**Kick-off: small two-jaw gripper with swing-away jaws**

Builders of assembly cells and machine-tending lines pick up parts with collars and overhangs. Their gripper must reach past the collar, then grip without shifting the part's centre. We will make a pneumatic two-jaw gripper for outside gripping. Each jaw swings open 30 degrees and finishes closing with 1.5 mm of straight, parallel travel.

**Volume and cost:** 600 a year. This is a premium product: buyers pay for life and accuracy, but they compare offers.

**Performance at 6 bar**
- Grip force 214 N, both jaws together, at mid clamping stroke and zero finger length.
- Workpiece 0.9 kg.
- Fingers reach up to 50 mm below the body and weigh up to 0.17 kg each.
- Opening and closing within 0.2 s each.
- Static load on each jaw: 8.4 N m in its plane of motion, 8.6 N m across it, 360 N along it, each taken alone.

**Room**
- Closed: 70 x 42 mm in plan, 110 mm from mounting face to jaw tips.
- Open: 90 mm across the jaws.
- Mass 0.65 kg at most.

**Must fit**
- Customer's adapter: two M4 screws 47 mm apart, with 6 mm centring sleeves.
- Air through the adapter by two M3 ports, 24 mm apart and 13.9 mm behind the centre line, or by hose to M5 ports.
- Fingers: two M4 screws 8.6 mm apart, with 6 mm sleeves.
- Two 4 mm round magnetic switches.
- Damper brackets: two M5 screws a side, 26 mm apart.

**Surroundings:** filtered air at 3 to 7 bar, 5 to 60 °C, protection IP40. The host machine supplies the valves, including one that holds pressure if the supply fails. Regreasing no more than once per million cycles, without dismantling.

**Our means:** a general precision shop with sawing, machining, grinding, sheet work and assembly. Outside firms offer castings, mouldings, sintered parts, extrusions, heat treatment and surface finishing.

---

**What the memo asks of the jaws**

At the end of a 50 mm finger, the two moments become 168 N in the plane of motion and 172 N across it. A 0.9 kg part weighs 8.8 N. At a friction of 0.1 it needs 88 N of summed grip before any acceleration, so at rest the 214 N rating governs.

**Getting past the collar**

1. **Swing, then slide.** A purely parallel gripper would need about 33 mm of stroke a jaw to clear as much at the finger end (65.5 mm x sin 30°). Two such strokes and two 12.5 mm jaws need 91 mm of guide, against 70 mm allowed. A purely angular gripper fits, but its fingers are parallel at only one workpiece size. So each jaw turns on a pivot carried by a slide block.

2. **One piston and a fixed latch.** A second piston for the slide would cost height and air. Instead, a 6 x 5 mm blade crosses the channel between the jaws. A curved land on each jaw's tail leans on the blade and holds the jaw out while it turns. At zero degrees a notch slides over the blade and keeps the jaw parallel. A roller in a curved slot could steer the same path, but would carry the finger moment on a line; the notch carries it on flats.

3. **Enough flat on the blade.** As clamping begins, 0.8 mm of the jaw's nose lies on the blade, 8.76 mm wide beside the link slot. The load is 168 x 65.5 / 13.6 = 809 N, or 115 MPa. Tolerances can take about half the overlap, which case-hardened steel still bears. Nose, land and stop faces are therefore held to 0.05 mm.

**Turning piston pull into grip**

4. **Crossed links.** The piston rod ends in a forked crosshead. Two 21 mm links cross just below it, each pulling the far jaw's tail up and inward. They stand 44.5° to the rod, so the sideways share is tan 44.5° = 0.98 of the pull. Uncrossed, the same pins and links would stand at 13° and give 0.23.

5. **Bore 28 mm, rod 8 mm.** Pulling at 6 bar gives 565 mm² x 0.6 = 339 N, or about 319 N after seal friction. At mid stroke, 319 x tan 41.7° = 284 N. Guide friction leaves an estimated 214 N. A 25 mm bore would leave about 164 N.

6. **Swing torque.** Each jaw gets 170 N x 6.5 mm = 1.1 N m before friction. A 0.17 kg finger held level needs about 0.07 N m.

7. **Side load on the rod.** If one jaw touches first, one link takes the whole pull. At 7 bar this pushes the crosshead sideways with about 370 N. A bronze bush and a guide band on the piston, 21 mm apart, share it. With the link pin 5 mm off the axis, the bush sees about 660 N, or 660 / (8 x 7.4) = 11 MPa.

8. **Twist.** The links lie 3.14 mm apart, so they twist the crosshead with 167 N x 3.14 mm = 0.5 N m. Its flats run in the 12.5 mm channel with 0.08 mm of play and take this.

**Carrying the fingers**

9. **Two 6 mm guide rods, 23 mm apart.** The 172 N acts 57 mm below them and loads each with 426 N. Grip at 7 bar adds about 370 N. On a 20 mm span, 800 x 20 / 4 / 20.9 = 191 MPa, which hardened bearing steel carries.

10. **Pivot pins, 4 mm.** The 172 N across is their worst load: over the jaw's 12 mm it puts 172 x 65.5 / 12 = 939 N into each shear plane. With the same 370 N from the grip as on the rods, that is 1,309 N, or 104 MPa.

11. **Jaws in 16MnCr5, cased and ground.** The nose's root sees 809 N x 4.1 mm on a section 8.76 x 5.1 mm, or 87 MPa. Both jaws are one part: the right half is the left turned about the piston axis. Half-width lips let them pass each other.

**Ending each stroke**

12. **Closed,** the crosshead lands on the housing's bridge with the piston 0.8 mm short of the cap. The retaining ring therefore carries only air pressure, 431 N at 7 bar. **Open,** each jaw's heel lands on the slanted floor of its slide block, and the block on its pocket's end. A rubber bumper cushions the last 0.4 mm.

**Body, air and switches**

13. **Two-piece body in 7075-T6.** In a single block, the rod seal would need an undercut gland or a separate retainer at the bottom of the bore, and the side strips' grooves would have no open top. The bush's flange centres cylinder on housing; a dowel in a slot only clocks them.

14. **Mounting threads in separate strips.** A worn thread then costs a strip, not a cylinder.

15. **Air.** M5 ports are on the back. The M3 ports in the mounting face join them and ship plugged; a user who feeds the M3 ports has to plug the M5 ones. A pressed throttle with a 0.5 mm orifice in each passage sets the speed. There are no cables inside; a ring magnet on the piston works switches in two slots.

16. **No rod wiper.** The stroke is 6.6 mm and the bush 7.4 mm long, so rod that has been in the channel never reaches the seal.

**Making 600 a year**

At this volume no piece listed here repays a casting or moulding tool; the boots still missing for IP40 will need a mould.

- Housing, cylinder: milled from bar, hard anodised.
- Nut strips: milled, anodised.
- Jaws, slide blocks: milled, case-hardened, ground. Jaws are barrel-polished to blend land and nose.
- Lock pin (16MnCr5), piston rod (stainless 420): turned, milled, hardened, ground.
- Guide rods (100Cr6): turned, hardened, centreless ground.
- Toggle links (tool steel O1): laser-cut, drilled, hardened, eyes ground.
- Piston, cap, magnet washer (aluminium), bush (bronze), throttles (brass), centring sleeves (stainless): turned.
- Cover, side strips (stainless 304): laser-cut.
- Label: cut film.
- Bought: pins, screws, nitrile seals, acetal guide band, magnet, bumper, retaining ring.

**Assembly**

1. Press bush and dowel into the housing; drop in the side strips.
2. Fit throttles and rod seal to the cylinder; screw it down through the channel.
3. Pin each jaw to its link and slide block, then both links to the crosshead.
4. Grease the linkage and feed it in from below.
5. Push in the guide rods and lock them with set screws.
6. Slide the lock pin through both notches; tighten its screw while they hold the blade level.
7. From above, fit washer and bumper, piston, screw, cap and retaining ring.
8. Fit cover, nut strips, plugs and label; port rings and sleeves are packed loose.
9. Test leakage, travel and force.

The cap's and piston's seals are changed from above after removing the ring; an M4 thread draws the cap. The rod seal opens downward, so changing it means taking out the linkage and lifting off the cylinder. Grease goes in through the open channel.

**Check against the memo**

- Closed size: met without boots and longer jaws, 62 x 38 x 99.5 mm of 70 x 42 x 110 mm; to be checked with them. The sleeves stand 1.5 mm into the adapter.
- Open width: met without boots and longer jaws, about 79 of 90 mm; to be checked with them.
- Mass: met without boots and longer jaws, about 0.58 of 0.65 kg; to be checked with them.
- 30° and 1.5 mm: met at nominal size, set by fixed stops. Heel and floor, each held to 0.05 mm, can shift the end of the swing by 0.1 / 3.7 rad, or 1.5°. The bridge's general tolerance, 0.3 mm, can shift the travel's end by 0.3 / 0.81 = 0.37 mm and must be tightened.
- Grip 214 N: to be tested; the estimate has no margin, and the boots will take some of it, so the bore or the links' angle must grow before release. Force falls as the jaws close, the link ratio dropping from 0.98 to 0.81.
- 0.9 kg workpiece: not shown; the grip left at 50 mm and the acceleration it allows have to be worked out, then tested with 50 mm fingers.
- Static loads: nose, pins and rods have margin by calculation; 360 N along the jaw puts 180 N on each rod and pin end, less than the load across; the whole gripper is to be tested.
- 0.2 s: estimated 0.17 s, to be tested.
- 3 to 7 bar: to be tested at 3 bar.
- IP40: **missed**. Below the side strips, the channel is open behind the jaws and a 1 mm wire can enter. That opening is also the greasing access. Before release, each jaw needs an elastic boot that closes the channel in every jaw position and peels back for greasing, and must be longer to carry it, as the finger now sits close under the cover. The boot's room, its life and the grip it costs have to be worked out and tested. The model still has the shorter jaws and no boots.
- 5 to 60 °C: met by nitrile seals and an acetal band, which both serve from about -20 to 80 °C.
- Greasing: planned every 2 million cycles, to be tested.
- Adapter, finger, switch, damper and air interfaces: met, with 47, 8.6, 26, 24 and 13.9 mm as drawn, and 4.1 mm slots for the switches.
- Cost: not costed; to be priced before release.

Open weak spots: the linkage does not lock itself, so grip depends on the holding valve. Plays let a gripping jaw tilt by an estimated 0.1°, or 0.11 mm at the finger end; the buyer must say how far the part's centre may shift. The ring groove leaves only 0.6 mm of wall at the switch slots, outside the sealed room; its fatigue strength under the ring's 431 N has to be worked out.

design.py (build123d, millimetres) builds the pieces and their assembly, and ends with product, the parts list, where each made piece names the folder of its shop programs. Its other words: bodies: what moves as one, the first standing still; joins: how the copies of a body hold; joints: a tree, each at 0 in the pose drawn; after: joints that move first; holds_by: the pair that keeps a setting, or hand, or load; flexible: thin and springy; stops: copies that meet at the end of a range; loops: pins that close a linkage; order: each copy with the way it comes from, and how far; show: about six seconds of the product at work; stands: false if it is held, hung or bolted down; mounted: what a wall, door or bench holds; yearly: how many are made in a year; spec: the ratings, loads, sizes and flows of such a product; drives: what moves each axis; tools: tool points with their payload; tolerances: datums, sizes and fits that matter, by piece. Part 1 of 2:

FILE: design.py
"""Pneumatic two-jaw angular-parallel gripper, size 28, 30 degrees a jaw.

The piston pulls two crossed toggle links. They swing the jaws in until a lip on each jaw meets the blade
of the lock pin, then draw them along the guide rods: onto the blade, and through the 1.5 mm clamping stroke.
 All that slides or turns runs in grease.
Heights count from the housing's lower edge, unless a piece has an origin of its own."""

from math import acos, asin, atan2, cos, degrees, dist, radians, sin, sqrt, tan

from build123d import *


LIFT = 18  # the housing's lower edge above the jaw tips
SWING, CLAMP = 30, 1.5  # each jaw: degrees, then mm
LEAD = 0.3  # lead-in of holes, and broken edges
SEAL_LEAD = 20  # degrees of the cones that seals are pushed over
RUN, TIGHT = 0.03, 0.03  # play of a running fit; interference of a press fit
FINE, SNUG = 0.02, 0.01  # between ground faces: play of a running fit; play or interference of a fixed one
M6 = 0.01  # a pin of tolerance m6, over its nominal size
KEY_PLAY, FLANK = 0.05, 0.02  # play in a milled slot that clocks a piece; tolerance of each flank, finished in one set-up
STOP_BAND = 0.05  # tolerance of the faces that stop a slide block or a jaw, and of the jaw's nose

# Housing
WIDTH, DEPTH, HOUSING_H = 62, 38, 45.5
CORNER = 1
CHANNEL = 12.5
BRIDGE_Z, BRIDGE_X = 39.5, 26  # the bridge that joins the cheeks and stops the crosshead
POCKET_IN, POCKET_OUT, POCKET_Y, POCKET_H, POCKET_R = 5.5, 25.5, 17, 22, 2.4  # behind the cover
RELIEF_IN, RELIEF_OUT, RELIEF_Z, RELIEF_R = 7.5, 19, 36, 4.5  # lightening above the pockets; the crosshead runs between
DAMPER_Y, DAMPER_Z, DAMPER_THREAD = 13, 31.5, 7  # M5 for damper brackets
LABEL_L, LABEL_W, LABEL_Z, LABEL_T, LABEL_RECESS, LABEL_GAP = 25.4, 10, 32.5, 0.3, 0.4, 0.3
TIE_X, TIE_THREAD = 20, 8  # M4 screws that draw the cylinder down on the housing's whole top, before the linkage goes in
DOWEL_AT, DOWEL_D, DOWEL_L, DOWEL_HOLE = (20, 12), 3, 8, 5
DOWEL_ANGLE = degrees(atan2(DOWEL_AT[1], DOWEL_AT[0]))

# Guide rods, slide blocks and lock pin
GUIDE_D, GUIDE_Y, GUIDE_Z = 6, 11.5, 7
GUIDE_FIT = GUIDE_D - RUN  # the rod, and its seats in the housing, which have no play
GUIDE_GROOVE_D, GUIDE_GROOVE_W = 4.2, 4  # takes the set screw, and clears the cover screw's tip
PIVOT_X, PIVOT_Z, PIVOT_D, PIVOT_L = 16, 15.5, 4, 32
BLOCK_IN, BLOCK_FOOT, BLOCK_TOP, BLOCK_BEVEL, BLOCK_EDGE = 7.5, 1, POCKET_H - 0.2, 6, 1.2
BLOCK_SLOT, BLOCK_ROOT, BLOCK_TOE, TOE_R = 12.1, 0.762, 13, 1.7  # the jaw's room, and the lower edge of its stop
STOP_X = 4.5  # from the pivot to the slot's slanted floor, and to the crown of the jaw's heel
LOCK_D, LOCK_Z = 8, 15
LOCK_HEAD, LOCK_ROOT, LOCK_LEAD = 11.5, 0.762, 0.4
BLADE_W, BLADE_T, EDGE_R = 6, 5, 0.2  # the edges of blade, nose and lip are rounded alike
KEY_Y, LOCK_THREAD, LOCK_SCREW_Y = 11, 4.3, 15.7  # an M3 screw draws the blade's end into a keyway of the rear cheek
KEYWAY_W = BLADE_T + KEY_PLAY
PIVOT_EYE = PIVOT_D + M6 + FINE

# Jaw
JAW_IN, JAW_OUT, JAW_T, JAW_TIP, JAW_EDGE, TIP_R = 9.5, 22, 12, -18, 0.3, 0.8
JAW_STEP, JAW_R, WAIST_R = -1.6, 3.5, 10
HUB_R, HEEL_Z, HEEL_R = 4, 3.7, 8  # the hub turns clear of the slide block; a crowned heel below the pivot ends the swing
FINGER_Z, FINGER_PITCH = -5.8, 8.6  # two M4 threads for the finger
FINGER_L = 50  # the longest finger that the user may fit
SEAT_D, FINGER_SEAT = 6, 1.2  # H7 seats of 6 mm centring sleeves
LAND_OFFSET, LAND_SET = 6, 18  # the land's centre from the pivot: off centre, it evens out the closing torque
LAND_PLAY, LAND_ANGLE = 0.2, 38  # the land's least play at the blade when the jaw is fully out, and its arc
OVERLAP, NOTCH_X = 0.8, 4.6  # flat of the nose that lies on the flat of the blade as clamping begins; centre of the notch's round root
LIP_X, LIP_H, LIP_ROOT, LIP_STEP, LIP_GAP, LIP_R = 0.3, 3, 5.5, 3.5, 0.25, 0.762  # the lips are half as wide as the jaws and pass each other
CRANK, CRANK_SET, SLOT_FLOOR, SLOT_R = 6.5, 15, 3.85, 15  # link pin and link slot from the pivot

# Toggle links, crosshead and piston rod
LINK_L, LINK_W, LINK_T, LINK_GAP, LINK_PLAY = 21, 5, 3.04, 0.05, 0.1
LINK_WAIST, LINK_BLEND = 3.5, 3  # the waist passes the blade when the jaws are open
PIN_D, PIN_L = 3, 10  # hardened dowel pins
PIN_EYE = PIN_D + M6 + FINE
HEAD_D, HEAD_PIN_X, HEAD_BELOW, HEAD_SLOT = 20, 5, 3.2, 3.2
HEAD_T = CHANNEL - 0.08  # the cheeks guide the crosshead's flats and take the twist of the crossed links
HEAD_LEAD = 0.5  # leads the flats into the channel
FORK_R, ROOT = 0.762, 0.6  # round in the fork, blend at the rod's root
ROD_D, ROD_LEAD, SPIGOT_D, SPIGOT_L, ROD_THREAD = 8, 0.4, 6, 8.4, 9
SPIGOT_ROOT = 0.2  # a small round, which leaves the shoulder flat for the magnet washer
BUSH_D, BUSH_FLANGE_D, BUSH_FLANGE, BUSH_SHORT = 12, 16, 2.2, 0.8  # it ends short of the bridge's underside, clear of the rod's root
BUSH_SHRINK = 0.02  # its bore is reamed so much larger, and closes to size as it is pressed in

# Cylinder, heights from its own lower face
CYLINDER_W, CYLINDER_H = 55, 36
SENSOR_X, SENSOR_D, SENSOR_SINK, SENSOR_MOUTH, SENSOR_EDGE = 4, 4.1, 1.6, 3.2, 0.2  # C-slots for 4 mm round switches
SIDE_SLOT_X, SIDE_SLOT_Z, SIDE_SLOT_H = 20.5, 17.7, 10.3
BORE, BORE_FLOOR, PILOT = 28, 6.5, BUSH_FLANGE + 0.1
GLAND_D, GLAND_H, GLAND_LEAD, ROD_HOLE = 12, 3.3, 0.4, 8.4  # takes a U-cup 8 x 12 x 3
MOUTH_D, RING_GROOVE_D, RING_GROOVE_W, RING_Z, RING_T = 29, 30.4, 1.3, 32.4, 1.2  # DIN 472 for a 29 bore, with a shoulder of 2.3
MOUNT_X, MOUNT_SEAT = 23.5, 2.5  # two M4 screws and 6 mm centring sleeves hold the gripper
PORT_X, PORT_THREAD, PORT_DEPTH = 12, 5, 7  # M5 main ports
PASSAGE_D, PASSAGE_L = 2, 7  # reamed from each port's floor into the bore
ORIFICE_D, THROTTLE_L, THROTTLE_HEAD_D, THROTTLE_HEAD = 0.5, 2.5, 3.5, 0.8  # a throttle in each passage gives a stroke of 0.17 s at 6 bar
OPEN_PORT_Z, CLOSE_PORT_Z = 27.3, 10.5
DIRECT_Y, DIRECT_THREAD, DIRECT_SHORT, DIRECT_SEAT_D, DIRECT_SEAT = 13.9, 5, 1.5, 5.4, 0.8  # M3 direct ports
DOWEL_SLOT_L, DOWEL_SLOT_W, DOWEL_SLOT_H = 4.5, DOWEL_D + KEY_PLAY, 4.5  # it points at the axis: the bush centres the cylinder, the dowel only clocks it
PORTS = [(PORT_X, OPEN_PORT_Z), (-PORT_X, CLOSE_PORT_Z)]

# Piston and cap
PISTON_D, PISTON_H = 27.5, 11.2
BAND_D, BAND_Z, BAND_W, BAND_PLAY = 25, 4, 2.5, 0.06  # groove of a guide band 28 x 25 x 2.5, which shares side loads with the bush
SEAL_D, SEAL_Z, SEAL_W = 21, 7.6, 2.5  # groove of a pneumatic piston seal 28 x 21 x 2.25
PISTON_PILOT, PISTON_HEAD_D, PISTON_HEAD = 6.5, 8, 2.4
SPIGOT_CORD, SPIGOT_GLAND_D, SPIGOT_GLAND = 1, 7.6, 1.3  # an O-ring seals the piston on the rod
MAGNET_D, MAGNET_BORE, MAGNET_H, MAGNET_PLAY = 27, 20, 3, 0.1
WASHER_D, WASHER_BORE, WASHER_T, WASHER_HUB = 25, 6.1, 1.2, 1
WASHER_LEAD = 0.15  # the bore's chamfer clears the spigot's root
BUMPER_D, BUMPER_BORE, BUMPER_H, CUSHION = 15, 12, 2, 0.4  # the bumper cushions the end of the opening stroke
CAP_H, CAP_PLUG, CAP_BOSS_D, CAP_PLAY, CAP_THREAD = 7.6, 4.5, 14, 0.06, 4
CAP_CORD, CAP_GROOVE_D, CAP_GROOVE_W, CAP_LAND = 1.5, 25.6, 2, 0.9  # O-ring 25 x 1.5
SLEEVE_L, SLEEVE_BORE = 4, 4.3

# Nut strips, cover and side strips
NUT_L, NUT_H, NUT_T, NUT_EDGE, NUT_SCREW_Y = 26.6, 10, 6.8, 0.2, 9.6
NUT_HEAD_D, NUT_HEAD, NUT_THREAD = 6, 3.1, 5.5  # depths
NUT_HOLE = 3.6  # wide, so that the mounting screw draws the strip up against the slot's flank
COVER_L, COVER_W, COVER_R, COVER_EDGE, COVER_SLOT_X, COVER_SINK_D = 52, 34.5, 2.5, 0.5, 7.4, 6.8
COVER_T = 1.9  # stock sheet that takes the countersink
COVER_SCREW_D = 6.3  # where the cone of an ISO 14581 M3 head would meet its top
STRIP_X, STRIP_T, STRIP_Z = 27.1, 0.76, 26
STRIP_GROOVE_D, STRIP_GROOVE_W, STRIP_PLAY = 14.1, 0.9, 0.15  # the strips stand in round-ended grooves of the cheeks, shut in by the cylinder

CLEAR = {3: 3.4, 4: 4.5}  # clearance holes
PITCH = {3: 0.5, 4: 0.7, 5: 0.8}
CORE = {3: 2.5, 4: 3.3, 5: 4.2}  # tap drills
POINT = 0.3  # height of a drill's point over its diameter


def polar(r, angle):
    return r * cos(radians(angle)), r * sin(radians(angle))


def head_height(slide, swing):
    """Height of the crosshead's pins when the jaws have slid in and swung open so far."""
    x, z = polar(CRANK, 180 - CRANK_SET + swing)
    return PIVOT_Z + z + sqrt(LINK_L**2 - (PIVOT_X - slide + x + HEAD_PIN_X) ** 2)


# The latch, about the right pivot: the land holds the jaw out while it swings, the nose keeps it parallel while it slides
LEDGE_Z = LOCK_Z + BLADE_T / 2 - PIVOT_Z
NOSE_AT = (BLADE_W / 2 - EDGE_R - OVERLAP - PIVOT_X, LEDGE_Z + EDGE_R)
LAND_AT = polar(LAND_OFFSET, 180 - LAND_SET)
LAND_R = dist(LAND_AT, NOSE_AT) + EDGE_R
BACK_OFF = LAND_OFFSET + LAND_R + LAND_PLAY + BLADE_W / 2 - PIVOT_X  # a jaw slides out so far before it can swing

# The toggle: the crosshead ends the clamping stroke on the bridge, the jaws end the swing on their slide blocks
CRANK_X, CRANK_Z = polar(CRANK, 180 - CRANK_SET)
LINK_ANGLE = degrees(asin((PIVOT_X + CRANK_X + HEAD_PIN_X) / LINK_L))  # from the rod
HEAD_Z = head_height(0, 0)
CLAMP_STROKE = head_height(CLAMP, 0) - HEAD_Z
OPEN_STROKE = HEAD_Z - head_height(-BACK_OFF, SWING)
HEAD_ABOVE = BRIDGE_Z - HEAD_Z - CLAMP_STROKE
FORK = LINK_GAP + LINK_T + LINK_PLAY  # half the crosshead's slot
BLOCK_OUT = POCKET_OUT - BACK_OFF

# The piston's stack; the piston stays 0.8 mm clear of the cap
TOP = HOUSING_H + CYLINDER_H
BORE_LEAD = (MOUTH_D - BORE) / 2 / tan(radians(SEAL_LEAD))  # length of the cone from the mouth into the bore
BORE_END = RING_Z - 0.1 - BORE_LEAD
CAP_Z = HOUSING_H + RING_Z - CAP_PLUG
SHOULDER_Z = HOUSING_H + BORE_FLOOR + BUMPER_H - CUSHION + OPEN_STROKE - WASHER_HUB
PISTON_Z = SHOULDER_Z + WASHER_HUB + WASHER_T
ROD_L = SHOULDER_Z - HEAD_Z
STRIP_ROUND_Z = STRIP_Z + sqrt(STRIP_GROOVE_D**2 - CHANNEL**2) / 2  # centre of the grooves' round ends

UP = (Align.CENTER, Align.CENTER, Align.MIN)


def facing(point, normal):
    """A place for a hole on the face that looks along normal."""
    return Plane(origin=point, z_dir=normal).location


def turned(profile):
    """The solid that a half section (radius, z) sweeps about Z."""
    with BuildPart() as part:
        with BuildSketch(Plane.XZ) as section:
            with BuildLine():
                Polyline(*profile, close=True)
            make_face()
        revolve(section.sketch, Axis.Z)
    return part.part


def drilled(d, depth, lead=LEAD):
    """A hole from z = 0 down, with its lead-in and the drill's point."""
    mouth = [(d / 2 + lead, 0), (d / 2, -lead)] if lead else [(d / 2, 0)]
    return turned([(0, 0), *mouth, (d / 2, -depth), (0, -depth - POINT * d)])


def seat(d, depth, lead=LEAD):
    """A flat-bottomed hole from z = 0 down, with its lead-in."""
    return turned([(0, 0), (d / 2 + lead, 0), (d / 2, -lead), (d / 2, -depth), (0, -depth)])


def through(d, length, lead=LEAD):
    """A hole from z = 0 down, with a lead-in at both ends."""
    r = d / 2
    return turned([(0, 0), (r + lead, 0), (r, -lead), (r, lead - length), (r + lead, -length), (0, -length)])


def tap_drill(m, thread):
    """How deep the core hole of a blind thread is drilled."""
    return thread + 2 * PITCH[m]


def tapped(m, thread, depth=None, lead=0.15):
    """A blind thread from z = 0 down: its major diameter, then the core hole."""
    r, core, depth = m / 2, CORE[m] / 2, depth or tap_drill(m, thread)
    return turned([(0, 0), (r + lead, 0), (r, -lead), (r, -thread), (core, -thread), (core, -depth), (0, -depth - POINT * CORE[m])])


def octagon(width, depth, corner):
    """A rectangle with its corners cut off, counterclockwise."""
    x, y = width / 2, depth / 2
    return [(x, corner - y), (x, y - corner), (x - corner, y), (corner - x, y), (-x, y - corner), (-x, corner - y), (corner - x, -y), (x - corner, -y)]


def groove(d, z, width):
    """The room of a seal or band round a piston or cap, from z up."""
    return turned([(d / 2, z), (BORE, z), (BORE, z + width), (d / 2, z + width)])


def make_housing():
    """Two cheeks and the bridge between them; origin in the middle of the lower face."""
    with BuildPart() as housing:
        with BuildSketch():
            Polygon(*octagon(WIDTH, DEPTH, CORNER), align=None)
        extrude(amount=HOUSING_H)
        chamfer(housing.edges().group_by(Axis.Z)[-1], LEAD)

        # channel for the linkage, open to the top beside the bridge
        Box(WIDTH, CHANNEL, BRIDGE_Z, align=UP, mode=Mode.SUBTRACT)
        with GridLocations(WIDTH, 0, 2, 1):
            Box(WIDTH - 2 * BRIDGE_X, CHANNEL, HOUSING_H, align=UP, mode=Mode.SUBTRACT)

        # pockets of the slide blocks; their outer ends stop the blocks
        with BuildSketch():
            with GridLocations(POCKET_IN + POCKET_OUT, 0, 2, 1):
                RectangleRounded(POCKET_OUT - POCKET_IN, 2 * POCKET_Y, POCKET_R)
        extrude(amount=POCKET_H, mode=Mode.SUBTRACT)
        chamfer(housing.edges().group_by(Axis.Z)[0], LEAD)
        with BuildSketch():
            with GridLocations(RELIEF_IN + RELIEF_OUT, 0, 2, 1):
                RectangleRounded(RELIEF_OUT - RELIEF_IN, 2 * POCKET_Y, RELIEF_R)
        extrude(amount=RELIEF_Z, mode=Mode.SUBTRACT)

        # broken edges at the channel's ends, and the wide chamfer under the front and the back
        with BuildSketch():
            with GridLocations(WIDTH, CHANNEL, 2, 2):
                RegularPolygon(LEAD, 4)
        extrude(amount=HOUSING_H, mode=Mode.SUBTRACT)
        with BuildSketch(Plane.YZ):
            with GridLocations(DEPTH, 0, 2, 1):
                RegularPolygon(CORNER, 4)
        extrude(amount=WIDTH / 2, both=True, mode=Mode.SUBTRACT)

        # grooves of the side strips
        with BuildSketch(*[Plane.YZ.offset(side * STRIP_X) for side in (-1, 1)]):
            with Locations((0, HOUSING_H)):
                SlotCenterToCenter(2 * (HOUSING_H - STRIP_ROUND_Z), STRIP_GROOVE_D, rotation=90)
        extrude(amount=STRIP_GROOVE_W / 2, both=True, mode=Mode.SUBTRACT)

        # top: bush seat, screw holes and dowel hole
        with Locations((0, 0, HOUSING_H)):
            add(seat(BUSH_D, HOUSING_H - BRIDGE_Z), mode=Mode.SUBTRACT)
            with GridLocations(2 * TIE_X, 0, 2, 1):
                Hole(CLEAR[4] / 2, HOUSING_H - BRIDGE_Z)
            with Locations(DOWEL_AT):
                add(drilled(DOWEL_D - TIGHT, DOWEL_HOLE), mode=Mode.SUBTRACT)

        for side in (-1, 1):
            # guide rod, its set screw and the cover screw
            with Locations(facing((WIDTH / 2, side * GUIDE_Y, GUIDE_Z), (1, 0, 0))):
                add(through(GUIDE_FIT, WIDTH, 0.2), mode=Mode.SUBTRACT)
            with Locations(facing((0, side * DEPTH / 2, GUIDE_Z), (0, side, 0))):
                add(seat(3, DEPTH / 2 - GUIDE_Y, 0.2), mode=Mode.SUBTRACT)
            with Locations(facing((0, side * GUIDE_Y, 0), (0, 0, -1))):
                add(seat(3, GUIDE_Z, 0.2), mode=Mode.SUBTRACT)
            # M5 threads for damper brackets
            with Locations(*[facing((end * WIDTH / 2, side * DAMPER_Y, DAMPER_Z), (end, 0, 0)) for end in (-1, 1)]):
                add(tapped(5, DAMPER_THREAD), mode=Mode.SUBTRACT)

        # the lock pin: its seat in the front cheek; its keyway and its screw in the rear one
        with Locations(facing((0, -DEPTH / 2, LOCK_Z), (0, -1, 0))):
            add(seat(LOCK_D, DEPTH / 2), mode=Mode.SUBTRACT)
        with Locations((0, 0, LOCK_Z)):
            Box(2 * (POCKET_IN + POCKET_R), KEY_Y, KEYWAY_W, align=(Align.CENTER, Align.MIN, Align.CENTER), mode=Mode.SUBTRACT)
        with Locations(facing((0, DEPTH / 2, LOCK_Z), (0, 1, 0))):
            add(seat(NUT_HEAD_D, DEPTH / 2 - LOCK_SCREW_Y, 0.15), mode=Mode.SUBTRACT)
            Hole(CLEAR[3] / 2, DEPTH / 2)

        with BuildSketch(Plane.XZ.offset(DEPTH / 2)):
            with Locations((0, LABEL_Z)):
                SlotOverall(LABEL_L, LABEL_W)
        extrude(amount=-LABEL_RECESS, mode=Mode.SUBTRACT)
    return housing.part


def cylinder_bore():
    """Inside of the cylinder from below: pilot, rod gland, bore, the seals' lead-in, ring groove and mouth."""
    pilot, gland, mouth, ring = BUSH_FLANGE_D / 2, GLAND_D / 2, MOUTH_D / 2, RING_GROOVE_D / 2
    return [(pilot + LEAD, 0), (pilot, LEAD), (pilot, PILOT), (gland + GLAND_LEAD, PILOT), (gland, PILOT + GLAND_LEAD / tan(radians(30))), (gland, PILOT + GLAND_H),
            (ROD_HOLE / 2, PILOT + GLAND_H), (ROD_HOLE / 2, BORE_FLOOR), (BORE / 2, BORE_FLOOR), (BORE / 2, BORE_END), (mouth, BORE_END + BORE_LEAD),
            (mouth, RING_Z), (ring, RING_Z), (ring, RING_Z + RING_GROOVE_W), (mouth, RING_Z + RING_GROOVE_W), (mouth, CYLINDER_H - LEAD), (mouth + LEAD, CYLINDER_H)]


def dowel_slot():
    """Outline of the dowel's slot in the cylinder's lower face."""
    with BuildSketch() as slot:
        with Locations(DOWEL_AT):
            SlotOverall(DOWEL_SLOT_L, DOWEL_SLOT_W, rotation=DOWEL_ANGLE)
    return slot.sketch


def make_cylinder():
    """Origin in the middle of the face that stands on the housing."""
    with BuildPart() as cylinder:
        with BuildSketch():
            Polygon(*octagon(CYLINDER_W, DEPTH, CORNER), align=None)
        extrude(amount=CYLINDER_H)
        chamfer(cylinder.edges().group_by(Axis.Z)[-1], LEAD)
        chamfer(cylinder.edges().group_by(Axis.Z)[0], LEAD)

        # slots of the nut strips, their edges broken all round
        with Locations(*[(side * CYLINDER_W / 2, 0, SIDE_SLOT_Z) for side in (-1, 1)]):
            Box(CYLINDER_W - 2 * SIDE_SLOT_X, DEPTH, SIDE_SLOT_H, mode=Mode.SUBTRACT)
        rims = cylinder.edges(Select.NEW).filter_by(lambda edge: abs(edge.center().X) > SIDE_SLOT_X + CORNER or abs(edge.center().Y) > DEPTH / 2 - CORNER)
        chamfer([edge for axis in (Axis.X, Axis.Y, Axis.Z) for edge in rims.filter_by(axis)], LEAD)

        # C-slots of the magnetic switches
        with Locations(*[(x, SENSOR_SINK - DEPTH / 2, CYLINDER_H) for x in (-SENSOR_X, SENSOR_X)]):
            add(through(SENSOR_D, CYLINDER_H), mode=Mode.SUBTRACT)
            Box(SENSOR_MOUTH, SENSOR_SINK, CYLINDER_H, align=(Align.CENTER, Align.MAX, Align.MAX), mode=Mode.SUBTRACT)
        with BuildSketch():
            with Locations((-SENSOR_X, -DEPTH / 2), (SENSOR_X, -DEPTH / 2)), GridLocations(SENSOR_MOUTH, 0, 2, 1):
                RegularPolygon(SENSOR_EDGE, 4)
        extrude(amount=CYLINDER_H, mode=Mode.SUBTRACT)

        add(turned([(0, 0), *cylinder_bore(), (0, CYLINDER_H)]), mode=Mode.SUBTRACT)

        for side, port_z in ((1, OPEN_PORT_Z), (-1, CLOSE_PORT_Z)):
            # the nut strip's two threads, the mounting hole above it, and the tie screw's thread
            with Locations(*[facing((side * SIDE_SLOT_X, y, SIDE_SLOT_Z), (side, 0, 0)) for y in (-NUT_SCREW_Y, NUT_SCREW_Y)]):
                add(tapped(3, NUT_THREAD), mode=Mode.SUBTRACT)
            with Locations((side * MOUNT_X, 0, CYLINDER_H)):
                add(seat(SEAT_D, MOUNT_SEAT, 0.2), mode=Mode.SUBTRACT)
                add(drilled(CLEAR[4], CYLINDER_H - SIDE_SLOT_Z, 0), mode=Mode.SUBTRACT)
            with Locations(facing((side * TIE_X, 0, 0), (0, 0, -1))):
                add(tapped(4, TIE_THREAD), mode=Mode.SUBTRACT)
            # main port with its passage into the bore, and the direct port that joins it
            with Locations(facing((side * PORT_X, DEPTH / 2, port_z), (0, 1, 0))):
                add(seat(5, PORT_THREAD, 0.15), mode=Mode.SUBTRACT)
                Hole(CORE[5] / 2, PORT_DEPTH)
            with Locations(facing((side * PORT_X, DEPTH / 2 - PORT_DEPTH, port_z), (0, 1, 0))):
                add(drilled(PASSAGE_D, PASSAGE_L, 0.15), mode=Mode.SUBTRACT)
            with Locations((side * PORT_X, DIRECT_Y, CYLINDER_H)):
                Hole(DIRECT_SEAT_D / 2, DIRECT_SEAT)
                add(tapped(3, DIRECT_THREAD, CYLINDER_H - port_z - DIRECT_SHORT), mode=Mode.SUBTRACT)

        extrude(dowel_slot(), amount=DOWEL_SLOT_H, mode=Mode.SUBTRACT)
        chamfer(cylinder.edges(Select.LAST).group_by(Axis.Z)[0], LEAD)
    return cylinder.part


def throttle_profile():
    """Outside of the throttle from its tip to the top of its head; z = 0 under the head."""
    shank, head = (PASSAGE_D + FINE) / 2, THROTTLE_HEAD_D / 2
    return [(shank - 0.2, -THROTTLE_L), (shank, 2 * LEAD - THROTTLE_L), (shank, 0), (head, 0), (head, THROTTLE_HEAD)]


def make_throttle():
    """Jet that is pressed into a port's passage until its head lies on the floor, behind the direct port's duct."""
    with BuildPart() as throttle:
        add(turned([(0, -THROTTLE_L), *throttle_profile(), (0, THROTTLE_HEAD)]))
        Hole(ORIFICE_D / 2)
    return throttle.part


def make_nut_strip():
    """Carries a mounting thread; origin in the middle of its outer face, which looks along +Z."""
    with BuildPart() as strip:
        with BuildSketch():
            Polygon(*octagon(NUT_H, NUT_L, LEAD), align=None)
        extrude(amount=-NUT_T)
        chamfer(strip.edges().group_by(Axis.Z)[-1] + strip.edges().group_by(Axis.Z)[0], NUT_EDGE)
        with GridLocations(0, 2 * NUT_SCREW_Y, 1, 2):
            add(seat(NUT_HEAD_D, NUT_HEAD, 0.15), mode=Mode.SUBTRACT)
            Hole(NUT_HOLE / 2)
        with Locations(facing((NUT_H / 2, 0, MOUNT_X - SIDE_SLOT_X - NUT_T), (1, 0, 0))):
            add(through(4, NUT_H, 0.15), mode=Mode.SUBTRACT)
    return strip.part


def jaw_points():
    """The corners of the right jaw's outline (x, z) about its pivot."""
    inner, outer, tip, step = JAW_IN - PIVOT_X, JAW_OUT - PIVOT_X, JAW_TIP - PIVOT_Z, JAW_STEP - PIVOT_Z
    lip = LEDGE_Z - BLADE_T - RUN
    land, nose = Vector(LAND_AT), Vector(NOSE_AT)
    top, end = land + polar(LAND_R, 180 - LAND_ANGLE), nose + (nose - land).normalized() * EDGE_R
    return {
        "tip in": (inner, tip),
        "tip out": (outer, tip),
        "step": (outer, step),
        "waist": (HUB_R, step + sqrt(WAIST_R**2 - (WAIST_R - outer + HUB_R) ** 2)),
        "hub": (HUB_R, 0),
        "crown": polar(HUB_R, degrees(atan2(top.Y, top.X) - acos(HUB_R / top.length))),
        "land top": (top.X, top.Y),
        "land end": (end.X, end.Y),
        "nose": (nose.X, LEDGE_Z),
        "notch top": (NOTCH_X - PIVOT_X, LEDGE_Z),
        "notch foot": (NOTCH_X - PIVOT_X, lip),
        "lip top": (LIP_X - PIVOT_X, lip),
        "lip foot": (LIP_X - PIVOT_X, lip - LIP_H),
        "lip root": (inner, LIP_ROOT - PIVOT_Z),
    }


def jaw_outline():
    """The jaw's side view. Its nose lies on the blade without play, so that the jaw stands parallel under grip."""
    p = jaw_points()
    with BuildSketch(Plane.XZ) as side:
        with BuildLine():
            Polyline(p["notch foot"], p["lip top"], p["lip foot"], p["lip root"], p["tip in"], p["tip out"], p["step"])
            RadiusArc(p["step"], p["waist"], WAIST_R)
            Line(p["waist"], p["hub"])
            RadiusArc(p["hub"], p["crown"], -HUB_R)
            Line(p["crown"], p["land top"])
            RadiusArc(p["land top"], p["land end"], -LAND_R)
            RadiusArc(p["land end"], p["nose"], -EDGE_R)
            Line(p["nose"], p["notch top"])
            TangentArc(p["notch top"], p["notch foot"], tangent=(1, 0))
        make_face()
        fillet(side.vertices().sort_by_distance(p["lip root"])[0], JAW_R)
        fillet(side.vertices().sort_by_distance(p["lip top"])[0], EDGE_R)
        fillet(side.vertices().group_by(Axis.Y)[0], TIP_R)
    return side.sketch


def heel_outline():
    """Side view of the heel on the jaw's back: a crown between two blends."""
    rise, share = STOP_X - HUB_R, JAW_R / (JAW_R + HEEL_R)
    run = sqrt((JAW_R + HEEL_R) ** 2 - (JAW_R + HEEL_R - rise) ** 2)
    foot, top = ((HUB_R, s * run - HEEL_Z) for s in (-1, 1))
    low, high = ((HUB_R + share * rise, s * (1 - share) * run - HEEL_Z) for s in (-1, 1))
    with BuildSketch(Plane.XZ) as side:
        with BuildLine():
            RadiusArc(foot, low, JAW_R)
            RadiusArc(low, high, -HEEL_R)
            RadiusArc(high, top, JAW_R)
            Line(top, foot)
        make_face()
    return side.sketch


def heel():
    """The back's chamfers run on through it, so that it clears the round roots of the slide block's slot."""
    with BuildPart() as pad:
        extrude(heel_outline(), amount=JAW_T / 2, both=True)
        with BuildSketch():
            Polygon(*octagon(2 * (HUB_R + 1), JAW_T, JAW_EDGE + 1), align=None)
        extrude(amount=-PIVOT_Z, mode=Mode.INTERSECT)
    return pad.part


def make_jaw():
    """Base jaw with its locking tail; origin on the pivot."""
    p = jaw_points()
    with BuildPart() as jaw:
        extrude(jaw_outline(), amount=JAW_T / 2, both=True)
        sides = jaw.faces().filter_by(Axis.Y).edges()
        chamfer(sides.filter_by_position(Axis.X, p["lip root"][0] - JAW_R - 1, JAW_OUT).filter_by(lambda edge: edge.center().X > -CRANK or edge.center().Z < -CRANK), JAW_EDGE)
        add(heel())

        with Locations(facing((0, JAW_T / 2, 0), (0, 1, 0))):
            add(through(PIVOT_EYE, JAW_T), mode=Mode.SUBTRACT)
        with Locations(facing((CRANK_X, JAW_T / 2, CRANK_Z), (0, 1, 0))):
            add(through(PIN_D + M6 - SNUG, JAW_T), mode=Mode.SUBTRACT)

        # slot of the toggle link, sawn beside the middle plane; it holds the grease for land and link pin
        with BuildSketch(Plane.XZ.offset(LINK_PLAY - LINK_GAP)):
            with Locations(polar(SLOT_FLOOR + SLOT_R, 180 - CRANK_SET)):
                Circle(SLOT_R)
        extrude(amount=-LINK_T - 2 * LINK_PLAY, mode=Mode.SUBTRACT)

        # half the lip is cut back for the other jaw's
        with BuildSketch(Plane.XY.offset(LOCK_Z - PIVOT_Z)):
            with Locations((LIP_STEP - PIVOT_X, -LIP_GAP)):
                RectangleRounded(JAW_T, JAW_T, LIP_R, align=(Align.MAX, Align.MIN))
        extrude(amount=-LOCK_Z, mode=Mode.SUBTRACT)

        # finger mount: M4 threads under centring seats
        with Locations(*[facing((JAW_OUT - PIVOT_X, 0, FINGER_Z - k * FINGER_PITCH - PIVOT_Z), (1, 0, 0)) for k in (0, 1)]):
            add(seat(SEAT_D, FINGER_SEAT, 0.2), mode=Mode.SUBTRACT)
            add(through(4, JAW_OUT - JAW_IN, 0.15), mode=Mode.SUBTRACT)
    return jaw.part


def block_points():
    """A slide block's outline (x, z) about the pivot, counterclockwise from its inner foot."""
    inner, outer, foot, top = BLOCK_IN - PIVOT_X, BLOCK_OUT - PIVOT_X, BLOCK_FOOT - PIVOT_Z, BLOCK_TOP - PIVOT_Z
    return [(inner, foot), (outer, foot), (outer, top), (inner + BLOCK_BEVEL, top), (inner, top - BLOCK_BEVEL)]


def make_slide_block():
    """Fork that rides on both guide rods and carries a jaw; the slanted floor of its slot stops the jaw's heel at full swing. Origin on the pivot."""
    (inner, _), (outer, _), *_ = block_points()
    side = PIVOT_L / 2
    with BuildPart() as block:
        with BuildSketch(Plane.XZ):
            Polygon(*block_points(), align=None)
        extrude(amount=side, both=True)
        chamfer(block.edges().filter_by(Axis.Z), BLOCK_EDGE)  # clears the pocket's round corners

        with BuildSketch(Plane.XY.rotated((0, -SWING, 0))):
            with Locations((STOP_X, 0)):
                RectangleRounded(PIVOT_L, BLOCK_SLOT, BLOCK_ROOT, align=(Align.MAX, Align.CENTER))
        extrude(amount=PIVOT_L, both=True, mode=Mode.SUBTRACT)
        with BuildSketch(Plane.YZ.offset(outer)):
            with Locations((0, BLOCK_TOE - PIVOT_Z)):
                RectangleRounded(BLOCK_SLOT, PIVOT_Z, TOE_R, align=(Align.CENTER, Align.MAX))
        extrude(amount=-outer, mode=Mode.SUBTRACT)

        with Locations(facing((0, side, 0), (0, 1, 0))):
            add(through(PIVOT_D + M6 - SNUG, PIVOT_L), mode=Mode.SUBTRACT)
        with Locations(*[facing((outer, y, GUIDE_Z - PIVOT_Z), (1, 0, 0)) for y in (-GUIDE_Y, GUIDE_Y)]):
            add(through(GUIDE_D, outer - inner, 0.2), mode=Mode.SUBTRACT)
    return block.part


def make_toggle_link():
    """Origin in the jaw's eye, the crosshead's eye along +X."""
    with BuildPart() as link:
        with BuildSketch() as outline:
            Rectangle(LINK_L, LINK_WAIST, align=(Align.MIN, Align.CENTER))
            with Locations((0, 0), (LINK_L, 0)):
                Circle(LINK_W / 2)
            fillet(outline.edges().filter_by(GeomType.LINE).vertices(), LINK_BLEND)
            with Locations((0, 0), (LINK_L, 0)):
                Circle(PIN_EYE / 2, mode=Mode.SUBTRACT)
        extrude(amount=LINK_T)
    return link.part


def rod_profile():
    """Half section of the piston rod from its tip to the crosshead's end, about the link pins."""
    r, spigot, tip = (ROD_D - RUN) / 2, (SPIGOT_D - RUN) / 2, ROD_L + SPIGOT_L
    return [(spigot - LEAD, tip), (spigot, tip - LEAD), (spigot, ROD_L), (r - ROD_LEAD, ROD_L), (r, ROD_L - ROD_LEAD / tan(radians(SEAL_LEAD))), (r, HEAD_ABOVE + ROOT),
            (r + ROOT, HEAD_ABOVE), (HEAD_D / 2 - LEAD, HEAD_ABOVE), (HEAD_D / 2, HEAD_ABOVE - LEAD), (HEAD_D / 2, -HEAD_BELOW)]


def make_piston_rod():
    """Rod and forked crosshead in one; origin between the link pins."""
    with BuildPart() as rod:
        add(turned([(0, ROD_L + SPIGOT_L), *rod_profile(), (0, -HEAD_BELOW)]))
        shoulder = rod.faces().filter_by(Axis.Z).sort_by(Axis.Z)[-2]
        fillet(shoulder.inner_wires()[0].edges(), SPIGOT_ROOT)
        with Locations((0, 0, -HEAD_BELOW)):
            with GridLocations(0, HEAD_T + HEAD_D, 1, 2):
                Box(HEAD_D, HEAD_D, HEAD_BELOW + HEAD_ABOVE, align=UP, mode=Mode.SUBTRACT)
        with BuildSketch(Plane.YZ):
            with Locations((0, -HEAD_BELOW)):
                RectangleRounded(2 * FORK, 2 * (HEAD_BELOW + HEAD_SLOT), FORK_R)
            with Locations((0, HEAD_ABOVE)), GridLocations(HEAD_T, 0, 2, 1):
                RegularPolygon(HEAD_LEAD, 4)
        extrude(amount=HEAD_D, both=True, mode=Mode.SUBTRACT)
        with Locations(*[facing((x, HEAD_T / 2, 0), (0, 1, 0)) for x in (-HEAD_PIN_X, HEAD_PIN_X)]):
            add(seat(PIN_D - SNUG, HEAD_T), mode=Mode.SUBTRACT)
        with Locations((0, 0, ROD_L + SPIGOT_L)):
            add(tapped(4, ROD_THREAD), mode=Mode.SUBTRACT)
    return rod.part


def make_lock_pin():
    """Its blade holds the jaws out while they swing, and parallel while they slide. A slip fit, drawn in by its screw; z = 0 is its front face."""
    head, length = (LOCK_D - SNUG) / 2, DEPTH / 2 + KEY_Y
    with BuildPart() as pin:
        with BuildSketch():
            RectangleRounded(BLADE_W, BLADE_T, EDGE_R)
        extrude(amount=length - LOCK_LEAD / tan(radians(30)))
        with BuildSketch(Plane.XY.offset(length)) as end:
            RectangleRounded(BLADE_W - 2 * LOCK_LEAD, BLADE_T - 2 * LOCK_LEAD, EDGE_R / 3)
        loft([pin.faces().sort_by(Axis.Z)[-1], end.sketch])
        Cylinder(LOCK_D, LOCK_HEAD, align=UP)
        fillet(pin.faces().filter_by(Axis.Z).sort_by(Axis.Z)[1].inner_wires()[0].edges(), LOCK_ROOT)
        add(turned([(0, 0), (head - 0.2, 0), (head, 0.2), (head, length), (0, length)]), mode=Mode.INTERSECT)
        with Locations((0, 0, length)):
            add(tapped(3, LOCK_THREAD), mode=Mode.SUBTRACT)
    return pin.part


def make_guide_rod():
    """Origin in its middle, along Z."""
    r, end = GUIDE_FIT / 2, WIDTH / 2
    with BuildPart() as rod:
        Cylinder(r, 2 * end)
        chamfer(rod.edges().filter_by(GeomType.CIRCLE), LEAD)
        with BuildSketch(Plane.XY.offset(-GUIDE_GROOVE_W / 2)):
            Circle(GUIDE_D)
            Circle(GUIDE_GROOVE_D / 2, mode=Mode.SUBTRACT)
        extrude(amount=GUIDE_GROOVE_W, mode=Mode.SUBTRACT)
    return rod.part


def bush_profile():
    """Outside of the rod bush from its lower end to the top of the flange; z = 0 under the flange."""
    body, flange, end = (BUSH_D + TIGHT) / 2, (BUSH_FLANGE_D - RUN) / 2, BRIDGE_Z + BUSH_SHORT - HOUSING_H
    return [(body - LEAD, end), (body, end + 2 * LEAD), (body, 0), (flange, 0), (flange, BUSH_FLANGE - LEAD), (flange - LEAD, BUSH_FLANGE)]


def make_rod_bush():
    """Guides the rod, shuts the seal's gland and centres the cylinder."""
    end = BRIDGE_Z + BUSH_SHORT - HOUSING_H
    with BuildPart() as bush:
        add(turned([(0, end), *bush_profile(), (0, BUSH_FLANGE)]))
        with Locations(facing((0, 0, end), (0, 0, -1))):
            add(seat(ROD_D, BUSH_FLANGE - end), mode=Mode.SUBTRACT)
    return bush.part


def piston_profile():
    """Outside of the piston, from the magnet's spigot up, without its grooves."""
    spigot, r, step = MAGNET_BORE / 2 - MAGNET_PLAY, PISTON_D / 2, MAGNET_H + MAGNET_PLAY
    return [(spigot - LEAD, 0), (spigot, LEAD), (spigot, step), (r - LEAD, step), (r, step + LEAD), (r, PISTON_H - LEAD), (r - LEAD, PISTON_H)]


def piston_bore():
    """Inside of the piston, from below: the O-ring's gland, then the pilot for the rod."""
    gland, pilot = SPIGOT_GLAND_D / 2, SPIGOT_D / 2
    return [(gland + 0.2, 0), (gland, 0.2), (gland, SPIGOT_GLAND), (pilot + 0.15, SPIGOT_GLAND), (pilot, SPIGOT_GLAND + 0.15), (pilot, PISTON_PILOT)]


def make_piston():
    with BuildPart() as piston:
        add(turned([(0, 0), *piston_profile(), (0, PISTON_H)]))
        add(groove(BAND_D, BAND_Z, BAND_W + 0.1), mode=Mode.SUBTRACT)
        add(groove(SEAL_D, SEAL_Z, SEAL_W), mode=Mode.SUBTRACT)
        with Locations((0, 0, PISTON_H)):
            CounterBoreHole(CLEAR[4] / 2, PISTON_HEAD_D / 2, PISTON_HEAD)
        add(turned([(0, 0), *piston_bore(), (0, PISTON_PILOT)]), mode=Mode.SUBTRACT)
    return piston.part


def washer_profile():
    """Outside of the magnet washer, from the bumper's hub up."""
    hub, r = BUMPER_BORE / 2 + 0.1, WASHER_D / 2
    return [(hub - LEAD, 0), (hub, LEAD), (hub, WASHER_HUB), (r - LEAD, WASHER_HUB), (r, WASHER_HUB + LEAD), (r, WASHER_HUB + WASHER_T)]


def make_magnet_washer():
    """Sits on the rod's shoulder, keeps the magnet on the piston and carries the bumper."""
    with BuildPart() as washer:
        add(turned([(0, 0), *washer_profile(), (0, WASHER_HUB + WASHER_T)]))
        Hole(WASHER_BORE / 2)
        chamfer(washer.edges(Select.LAST).sort_by(Axis.Z)[0], WASHER_LEAD)
    return washer.part


def cap_profile():
    """Outside of the cap up to the retaining ring, without the seal's groove; its cone sits in the bore's lead-in."""
    plug, rim, neck = (BORE - CAP_PLAY) / 2, (MOUTH_D - CAP_PLAY) / 2, BORE_END - RING_Z + CAP_PLUG
    return [(plug - LEAD, 0), (plug, LEAD), (plug, neck), (rim, neck + BORE_LEAD), (rim, CAP_PLUG)]


def make_cap():
    with BuildPart() as cap:
        add(turned([(0, 0), *cap_profile(), (CAP_BOSS_D / 2, CAP_PLUG), (CAP_BOSS_D / 2, CAP_H), (0, CAP_H)]))
        add(groove(CAP_GROOVE_D, CAP_LAND, CAP_GROOVE_W), mode=Mode.SUBTRACT)
        with Locations((0, 0, CAP_H)):  # M4 to handle and draw the cap
            add(tapped(4, CAP_THREAD), mode=Mode.SUBTRACT)
    return cap.part


def make_centring_sleeve():
    with BuildPart() as sleeve:
        Cylinder((SEAT_D - RUN) / 2, SLEEVE_L, align=UP)
        chamfer(sleeve.edges().filter_by(GeomType.CIRCLE), LEAD)
        Hole(SLEEVE_BORE / 2)
    return sleeve.part


def make_cover():
    """H-shaped plate that shuts the pockets; its outer face is on top."""
    with BuildPart() as cover:
        with BuildSketch():
            RectangleRounded(COVER_L, COVER_W, COVER_R)
        extrude(amount=COVER_T)
        fillet(cover.edges().group_by(Axis.Z)[-1], COVER_EDGE)
        with GridLocations(COVER_L, 0, 2, 1):
            Box(COVER_L - 2 * COVER_SLOT_X, CHANNEL, COVER_T, align=UP, mode=Mode.SUBTRACT)
        with Locations((0, -GUIDE_Y, COVER_T), (0, GUIDE_Y, COVER_T)):
            CounterSinkHole(CLEAR[3] / 2, COVER_SINK_D / 2, counter_sink_angle=90)
    return cover.part


def make_side_strip():
    """Flat strip that shuts the channel beside the crosshead; origin in the centre of its grooves' round ends, +Y upward."""
    width, above = STRIP_GROOVE_D - 2 * STRIP_PLAY, HOUSING_H - STRIP_PLAY - STRIP_ROUND_Z
    with BuildPart() as strip:
        with BuildSketch():
            SlotCenterPoint((0, above), (0, 0), width)
            with Locations((0, above)):
                Rectangle(WIDTH, above + STRIP_ROUND_Z - STRIP_Z, align=(Align.CENTER, Align.MAX), mode=Mode.INTERSECT)
        extrude(amount=STRIP_T)
    return strip.part


def make_label():
    with BuildPart() as label:
        with BuildSketch():
            SlotOverall(LABEL_L - 2 * LABEL_GAP, LABEL_W - 2 * LABEL_GAP)
        extrude(amount=LABEL_T)
    return label.part


# Bought parts


def hex_socket(across, depth):
    with BuildPart() as socket:
        with BuildSketch():
            RegularPolygon(across / 2, 6, major_radius=False)
        extrude(amount=-depth)
    return socket.part


def make_cap_screw(m, length):
    """ISO 4762."""
    head, key = {3: (5.5, 2.5), 4: (7, 3)}[m]
    with BuildPart() as screw:
        Cylinder(head / 2, m, align=UP)
        chamfer(screw.edges().sort_by(Axis.Z)[-1], 0.1 * m)
        with Locations((0, 0, -length)):
            Cylinder(m / 2, length, align=UP)
        chamfer(screw.edges().sort_by(Axis.Z)[0], 0.12 * m)
        with Locations((0, 0, m)):
            add(hex_socket(key, 0.55 * m), mode=Mode.SUBTRACT)
    return screw.part


def make_piston_screw():
    """ISO 7380 M4 x 10."""
    with BuildPart() as screw:
        with BuildSketch(Plane.XZ):
            with BuildLine():
                Polyline((3.8, 0.33), (3.8, 0), (2, 0), (2, -9.52), (1.52, -10), (0, -10), (0, 2.2), (1.55, 2.2))
                RadiusArc((1.55, 2.2), (3.8, 0.33), 4.4)
            make_face()
        revolve(axis=Axis.Z)
        with Locations((0, 0, 2.2)):
            add(hex_socket(2.5, 1.4), mode=Mode.SUBTRACT)
    return screw.part

def make_cover_screw():
    """ISO 14581 M3 x 6, with a T10 socket."""
    with BuildPart() as screw:
        add(turned([(0, 0), (2.75, 0), (2.75, -0.4), (1.5, -1.65), (1.5, -5.7), (1.2, -6), (0, -6)]))
        with BuildSketch() as socket:
            Circle(1.4)
            with PolarLocations(1.55, 6):
                Circle(0.55, mode=Mode.SUBTRACT)
            fillet(socket.vertices(), 0.15)
        extrude(amount=-1.1, mode=Mode.SUBTRACT)
    return screw.part


def make_set_screw(length):
    """ISO 4026 M3."""
    with BuildPart() as screw:
        add(turned([(0, 0), (1.5, 0), (1.5, 0.36 - length), (1.14, -length), (0, -length)]))
        add(hex_socket(1.5, 0.39 * length), mode=Mode.SUBTRACT)
    return screw.part


def make_pin(d, length):
    """Dowel pin."""
    with BuildPart() as pin:
        Cylinder(d / 2, length, align=UP)
        chamfer(pin.edges().filter_by(GeomType.CIRCLE), 0.1 * d)
    return pin.part


def make_o_ring(bore, cord):
    with BuildPart() as ring:
        Torus((bore + cord) / 2, cord / 2)
    return ring.part


def make_ring(d, bore, height):
    with BuildPart() as ring:
        Cylinder(d / 2, height, align=UP)
        Hole(bore / 2)
    return ring.part


def make_rod_seal():
    """U-cup 8 x 12 x 3, as moulded; its lips face the pressure."""
    with BuildPart() as seal:
        add(turned([(4.05, 0), (5.95, 0), (5.95, 1.4), (6.2, 2.6), (5.6, 3), (5.2, 1.4), (4.8, 1.4), (4.4, 3), (3.75, 2.6), (4.05, 1.4)]))
    return seal.part


def make_piston_seal():
    """Waisted pneumatic piston seal 28 x 21 x 2.25, as moulded; middle plane at z = 0."""
    half = [(10.35, 0.4), (10.8, 1.125), (11.4, 1.125), (11.9, 0.6), (12.5, 0.6), (13, 1.125), (13.6, 1.125), (14.25, 0.3)]
    with BuildPart() as seal:
        add(turned([*half, *[(r, -z) for r, z in reversed(half)]]))
    return seal.part


def make_guide_band():
    """Split ring 28 x 25 x 2.5."""
    with BuildPart() as band:
        add(make_ring(BORE - BAND_PLAY, BAND_D, BAND_W))
        Box(1, BORE, BAND_W, align=(Align.CENTER, Align.MAX, Align.MIN), mode=Mode.SUBTRACT)
    return band.part


def make_retaining_ring():
    """DIN 472, 29 x 1.2, as it sits in its groove."""
    with BuildPart() as ring:
        with BuildSketch():
            Circle(RING_GROOVE_D / 2)
            with Locations((0, 0.6)):
                Circle(12.8, mode=Mode.SUBTRACT)
            with GridLocations(10, 0, 2, 1):
                with Locations((0, 11.4)):
                    Circle(2.4)
                    Circle(1, mode=Mode.SUBTRACT)
            with Locations((0, RING_GROOVE_D / 2)):
                Rectangle(6, 12, mode=Mode.SUBTRACT)
        extrude(amount=RING_T)
    return ring.part


def at(x=0, y=0, z=0):
    return Pos(x, y, LIFT + z)


def spot(x=0, y=0, z=0):
    return [x, y, LIFT + z]


# Each half of the gripper is the other, turned about the piston's axis
HALVES = [Rot(0, 0, 0), Rot(0, 0, 180)]
ALONG_X, ALONG_Y = Rot(0, 90, 0), Rot(-90, 0, 0)

if __name__ == "__main__":
    jaw, block, link = make_jaw(), make_slide_block(), make_toggle_link()
    guide_rod, nut_strip, side_strip, sleeve = make_guide_rod(), make_nut_strip(), make_side_strip(), make_centring_sleeve()
    pivot_pin, link_pin = make_pin(PIVOT_D + M6, PIVOT_L), make_pin(PIN_D + M6, PIN_L)
    tie_screw, m3_screw, cover_screw = make_cap_screw(4, 12), make_cap_screw(3, 8), make_cover_screw()
    set_screw, plug, port_ring, throttle = make_set_screw(4), make_set_screw(3), make_o_ring(3.5, 1), make_throttle()
    link_place = at(PIVOT_X + CRANK_X, LINK_GAP, PIVOT_Z + CRANK_Z) * Rot(0, -LINK_ANGLE, 0) * ALONG_Y * Rot(0, 0, -90)
    strip_face = SIDE_SLOT_X + NUT_T

    assembly = Compound(children=[
        at() * make_housing(),  # Housing-1
        at(z=HOUSING_H) * make_cylinder(),  # Cylinder-1
        *[at(x, DEPTH / 2 - PORT_DEPTH, HOUSING_H + z) * ALONG_Y * throttle for x, z in PORTS],  # Throttle
        at(z=HOUSING_H) * make_rod_bush(),  # Rod bush-1
        at(*DOWEL_AT, HOUSING_H - DOWEL_L / 2) * make_pin(DOWEL_D, DOWEL_L),  # Dowel-1
        at(z=HOUSING_H + BUSH_FLANGE) * make_rod_seal(),  # Rod seal-1
        *[half * at(STRIP_X - STRIP_T / 2, 0, STRIP_ROUND_Z) * Plane.YZ.location * side_strip for half in HALVES],  # Side strip
        *[half * at(TIE_X, 0, BRIDGE_Z) * Rot(180, 0, 0) * tie_screw for half in HALVES],  # Tie screw
        *[half * at(0, GUIDE_Y, GUIDE_Z) * ALONG_X * guide_rod for half in HALVES],  # Guide rod
        *[half * at(0, GUIDE_Y + GUIDE_GROOVE_D / 2 + 4, GUIDE_Z) * ALONG_Y * set_screw for half in HALVES],  # Set screw
        at(0, -DEPTH / 2, LOCK_Z) * ALONG_Y * make_lock_pin(),  # Lock pin-1
        at(0, LOCK_SCREW_Y, LOCK_Z) * ALONG_Y * m3_screw,  # Lock screw-1
        *[half * at(PIVOT_X, 0, PIVOT_Z) * jaw for half in HALVES],  # Jaw
        *[half * at(PIVOT_X, -PIVOT_L / 2, PIVOT_Z) * ALONG_Y * pivot_pin for half in HALVES],  # Pivot pin
        *[half * at(PIVOT_X, 0, PIVOT_Z) * block for half in HALVES],  # Slide block
        *[half * link_place * link for half in HALVES],  # Toggle link
        *[half * at(PIVOT_X + CRANK_X, -PIN_L / 2, PIVOT_Z + CRANK_Z) * ALONG_Y * link_pin for half in HALVES],  # Link pin
        *[half * at(-HEAD_PIN_X, -PIN_L / 2, HEAD_Z) * ALONG_Y * link_pin for half in HALVES],  # Link pin
        at(z=HEAD_Z) * make_piston_rod(),  # Piston rod-1
        at(z=SHOULDER_Z) * make_magnet_washer(),  # Magnet washer-1
        at(z=SHOULDER_Z + WASHER_HUB - BUMPER_H) * make_ring(BUMPER_D, BUMPER_BORE, BUMPER_H),  # Bumper-1
        at(z=PISTON_Z) * make_ring(MAGNET_D, MAGNET_BORE, MAGNET_H),  # Magnet-1
        at(z=PISTON_Z) * make_piston(),  # Piston-1
        at(z=PISTON_Z + BAND_Z) * make_guide_band(),  # Guide band-1
        at(z=PISTON_Z + SEAL_Z + SEAL_W / 2) * make_piston_seal(),  # Piston seal-1
        at(z=PISTON_Z + SPIGOT_GLAND / 2) * make_o_ring(SPIGOT_D, SPIGOT_CORD),  # Spigot seal-1
        at(z=PISTON_Z + PISTON_H - PISTON_HEAD) * make_piston_screw(),  # Piston screw-1
        at(z=CAP_Z) * make_cap(),  # Cap-1
        at(z=CAP_Z + CAP_LAND + CAP_GROOVE_W / 2) * make_o_ring(BORE - 2 * CAP_CORD, CAP_CORD),  # Cap seal-1
        at(z=HOUSING_H + RING_Z) * make_retaining_ring(),  # Retaining ring-1
        at() * Rot(180, 0, 0) * make_cover(),  # Cover-1
        *[half * at(0, GUIDE_Y, (COVER_SINK_D - COVER_SCREW_D) / 2 - COVER_T) * Rot(180, 0, 0) * cover_screw for half in HALVES],  # Cover screw
        *[half * at(strip_face, 0, HOUSING_H + SIDE_SLOT_Z) * ALONG_X * nut_strip for half in HALVES],  # Nut strip
        *[half * at(strip_face - NUT_HEAD, y, HOUSING_H + SIDE_SLOT_Z) * ALONG_X * m3_screw for half in HALVES for y in (-NUT_SCREW_Y, NUT_SCREW_Y)],  # Strip screw
        *[at(x, DIRECT_Y, TOP - DIRECT_SEAT - 0.2) * plug for x in (PORT_X, -PORT_X)],  # Port plug
        *[at(x, DIRECT_Y, TOP - DIRECT_SEAT + 0.5) * port_ring for x in (PORT_X, -PORT_X)],  # Port ring
        *[half * at(MOUNT_X, 0, TOP - MOUNT_SEAT) * sleeve for half in HALVES],  # Centring sleeve
        at(0, LABEL_RECESS - DEPTH / 2, LABEL_Z) * Rot(90, 0, 0) * make_label(),  # Label-1
    ])


def made(name, material, finish):
    return {name: {"folder": name.lower().replace(" ", "_"), "material": material, "finish": finish}}


def put(*copies, way, travel):
    return {"put": list(copies), "from": way, "travel": travel}


def jaw_group(name, n, s):
    """One jaw with its slide block and link, captive on two pressed pins; s is +1 on the right, -1 on the left."""
    return {"group": name, "steps": [
        {"put": [f"Jaw-{n}"]},
        put(f"Toggle link-{n}", way=[-s, 0, 1], travel=15),
        put(f"Link pin-{n}", way=[0, s, 0], travel=15),
        put(f"Slide block-{n}", way=[s, 0, 0], travel=20),
        put(f"Pivot pin-{n}", way=[0, s, 0], travel=35),
    ]}


def moved(slide, swing, seconds):
    return {"move": {"piston": head_height(slide, swing) - HEAD_Z, "right slide": slide, "left slide": slide}, "seconds": seconds, "steady": not swing}


ABOVE, BELOW = [0, 0, 1], [0, 0, -1]
TAN = "#b5a687 anodised"
SIDES = [("right", 1, 1), ("left", 2, -1)]
PARALLEL = {"right swing": 0, "left swing": 0}
FULLY_OUT = {"right slide": -BACK_OFF, "left slide": -BACK_OFF}

product = {
    "name": "Pneumatic two-jaw angular-parallel gripper, size 28",
    "yearly": 600,
    "pieces": {
        **made("Housing", "aluminium 7075-T6", TAN),
        **made("Cylinder", "aluminium 7075-T6", TAN),
        **made("Nut strip", "aluminium 7075-T6", TAN),
        **made("Jaw", "case-hardening steel 16MnCr5", "blackened steel"),
        **made("Slide block", "case-hardening steel 16MnCr5", "blackened steel"),
        **made("Toggle link", "tool steel O1", "blackened steel"),
        **made("Piston rod", "stainless steel 420", "stainless steel"),
        **made("Lock pin", "case-hardening steel 16MnCr5", "blackened steel"),
        **made("Guide rod", "bearing steel 100Cr6", "steel"),
        **made("Rod bush", "phosphor bronze", "bronze"),
        **made("Throttle", "brass C360", "brass"),
        **made("Piston", "aluminium 6061-T6", "aluminium"),
        **made("Magnet washer", "aluminium 7075-T6", "aluminium"),
        **made("Cap", "aluminium 6061-T6", TAN),
        **made("Centring sleeve", "stainless steel 303", "stainless steel"),
        **made("Cover", "stainless steel 304", "stainless steel"),
        **made("Side strip", "stainless steel 304", "stainless steel"),
        **made("Label", "PET", "#0f3c64 plastic"),
        "Pivot pin": {"bought": f"hardened dowel pin ISO 8734 {PIVOT_D} m6 x {PIVOT_L}", "material": "bearing steel 100Cr6", "finish": "steel"},
        "Link pin": {"bought": "hardened dowel pin ISO 8734 3 m6 x 10", "material": "bearing steel 100Cr6", "finish": "steel"},
        "Dowel": {"bought": "ISO2338 3x8"},
        # All screws are set in threadlocker, the port plugs in thread sealant; the piston screw takes 1.5 N m
        "Tie screw": {"bought": "ISO4762 M4x12"},
        "Piston screw": {"bought": "ISO7380 M4x10"},
        "Strip screw": {"bought": "ISO4762 M3x8", "finish": "#6f727a steel"},
        "Lock screw": {"bought": "ISO4762 M3x8"},
        "Cover screw": {"bought": "countersunk Torx screw ISO 14581 M3 x 6", "material": "stainless steel 304", "finish": "stainless steel",
                        "threads": [{"male": True, "d": 3, "pitch": PITCH[3], "from": [0, 0, -1.65], "to": [0, 0, -6]}]},
        "Set screw": {"bought": "ISO4026 M3x4", "finish": "blackened steel"},
        "Port plug": {"bought": "ISO4026 M3x3"},
        "Rod seal": {"bought": "pneumatic U-cup rod seal 8 x 12 x 3", "material": "rubber NBR", "finish": "black rubber"},
        "Piston seal": {"bought": "double-acting pneumatic piston seal 28 x 21 x 2.25", "material": "rubber NBR", "finish": "black rubber"},
        "Guide band": {"bought": "split piston guide band 28 x 25 x 2.5", "material": "acetal (POM)", "finish": "white plastic", "flexible": True},
        "Spigot seal": {"bought": "ORING 6x1", "material": "rubber NBR"},
        "Cap seal": {"bought": "ORING 25x1.5", "material": "rubber NBR"},
        "Port ring": {"bought": "ORING 3.5x1", "material": "rubber NBR"},
        "Bumper": {"bought": "bumper ring 15 x 12 x 2, 70 Shore A", "material": "rubber NBR", "finish": "black rubber"},
        "Magnet": {"bought": "ring magnet 27 x 20 x 3, plastic-bonded ferrite, axially magnetised", "finish": "dark grey plastic", "grams": 3},
        "Retaining ring": {"bought": "retaining ring DIN 472 29 x 1.2", "material": "spring steel", "finish": "blackened steel", "flexible": True},
    },
    "bodies": {
        "body": ["Housing-1"],
        "piston": ["Piston rod-1", "Link pin-3", "Link pin-4", "Bumper-1", "Magnet washer-1", "Magnet-1", "Piston-1", "Guide band-1", "Piston seal-1", "Spigot seal-1", "Piston screw-1"],
        **{f"{side} carriage": [f"Slide block-{n}", f"Pivot pin-{n}"] for side, n, s in SIDES},
        **{f"{side} jaw": [f"Jaw-{n}", f"Link pin-{n}"] for side, n, s in SIDES},
        **{f"{side} link": [f"Toggle link-{n}"] for side, n, s in SIDES},
    },
    "joins": [
        ["Rod bush-1", "Housing-1", "press"],
        ["Dowel-1", "Housing-1", "press"],
        *[[f"Throttle-{n}", "Cylinder-1", "press"] for n in (1, 2)],
        ["Bumper-1", "Magnet washer-1", "press"],
        ["Guide band-1", "Piston-1", "snap"],
        ["Retaining ring-1", "Cylinder-1", "snap"],
        ["Label-1", "Housing-1", "glue"],
        *[[f"Pivot pin-{n}", f"Slide block-{n}", "press"] for n in (1, 2)],
        *[[f"Link pin-{n}", f"Jaw-{n}", "press"] for n in (1, 2)],
        *[[f"Link pin-{n}", "Piston rod-1", "press"] for n in (3, 4)],
        *[[f"Port ring-{n}", "Cylinder-1", "press"] for n in (1, 2)],
        *[[f"Centring sleeve-{n}", "Cylinder-1", "rests"] for n in (1, 2)],
    ],
    # While the piston stands, a slide could only move if its jaw turned: the notch, caught on the blade, holds it
    "joints": [
        {"name": "piston", "type": "slide", "on": "body", "moves": "piston", "at": spot(z=PISTON_Z), "axis": ABOVE, "range": [-OPEN_STROKE, CLAMP_STROKE]},
        *[{"name": f"{side} slide", "type": "slide", "on": "body", "moves": f"{side} carriage", "at": spot(s * PIVOT_X, 0, GUIDE_Z), "axis": [-s, 0, 0],
           "range": [-BACK_OFF, CLAMP], "after": PARALLEL, "holds_by": [f"Jaw-{n}", "Lock pin-1"]} for side, n, s in SIDES],
        *[{"name": f"{side} swing", "type": "hinge", "on": f"{side} carriage", "moves": f"{side} jaw", "at": spot(s * PIVOT_X, 0, PIVOT_Z), "axis": [0, -s, 0],
           "range": [0, SWING], "after": FULLY_OUT} for side, n, s in SIDES],
        *[{"name": f"{side} toggle", "type": "hinge", "on": "piston", "moves": f"{side} link", "at": spot(-s * HEAD_PIN_X, s * FORK / 2, HEAD_Z), "axis": [0, s, 0]} for side, n, s in SIDES],
    ],
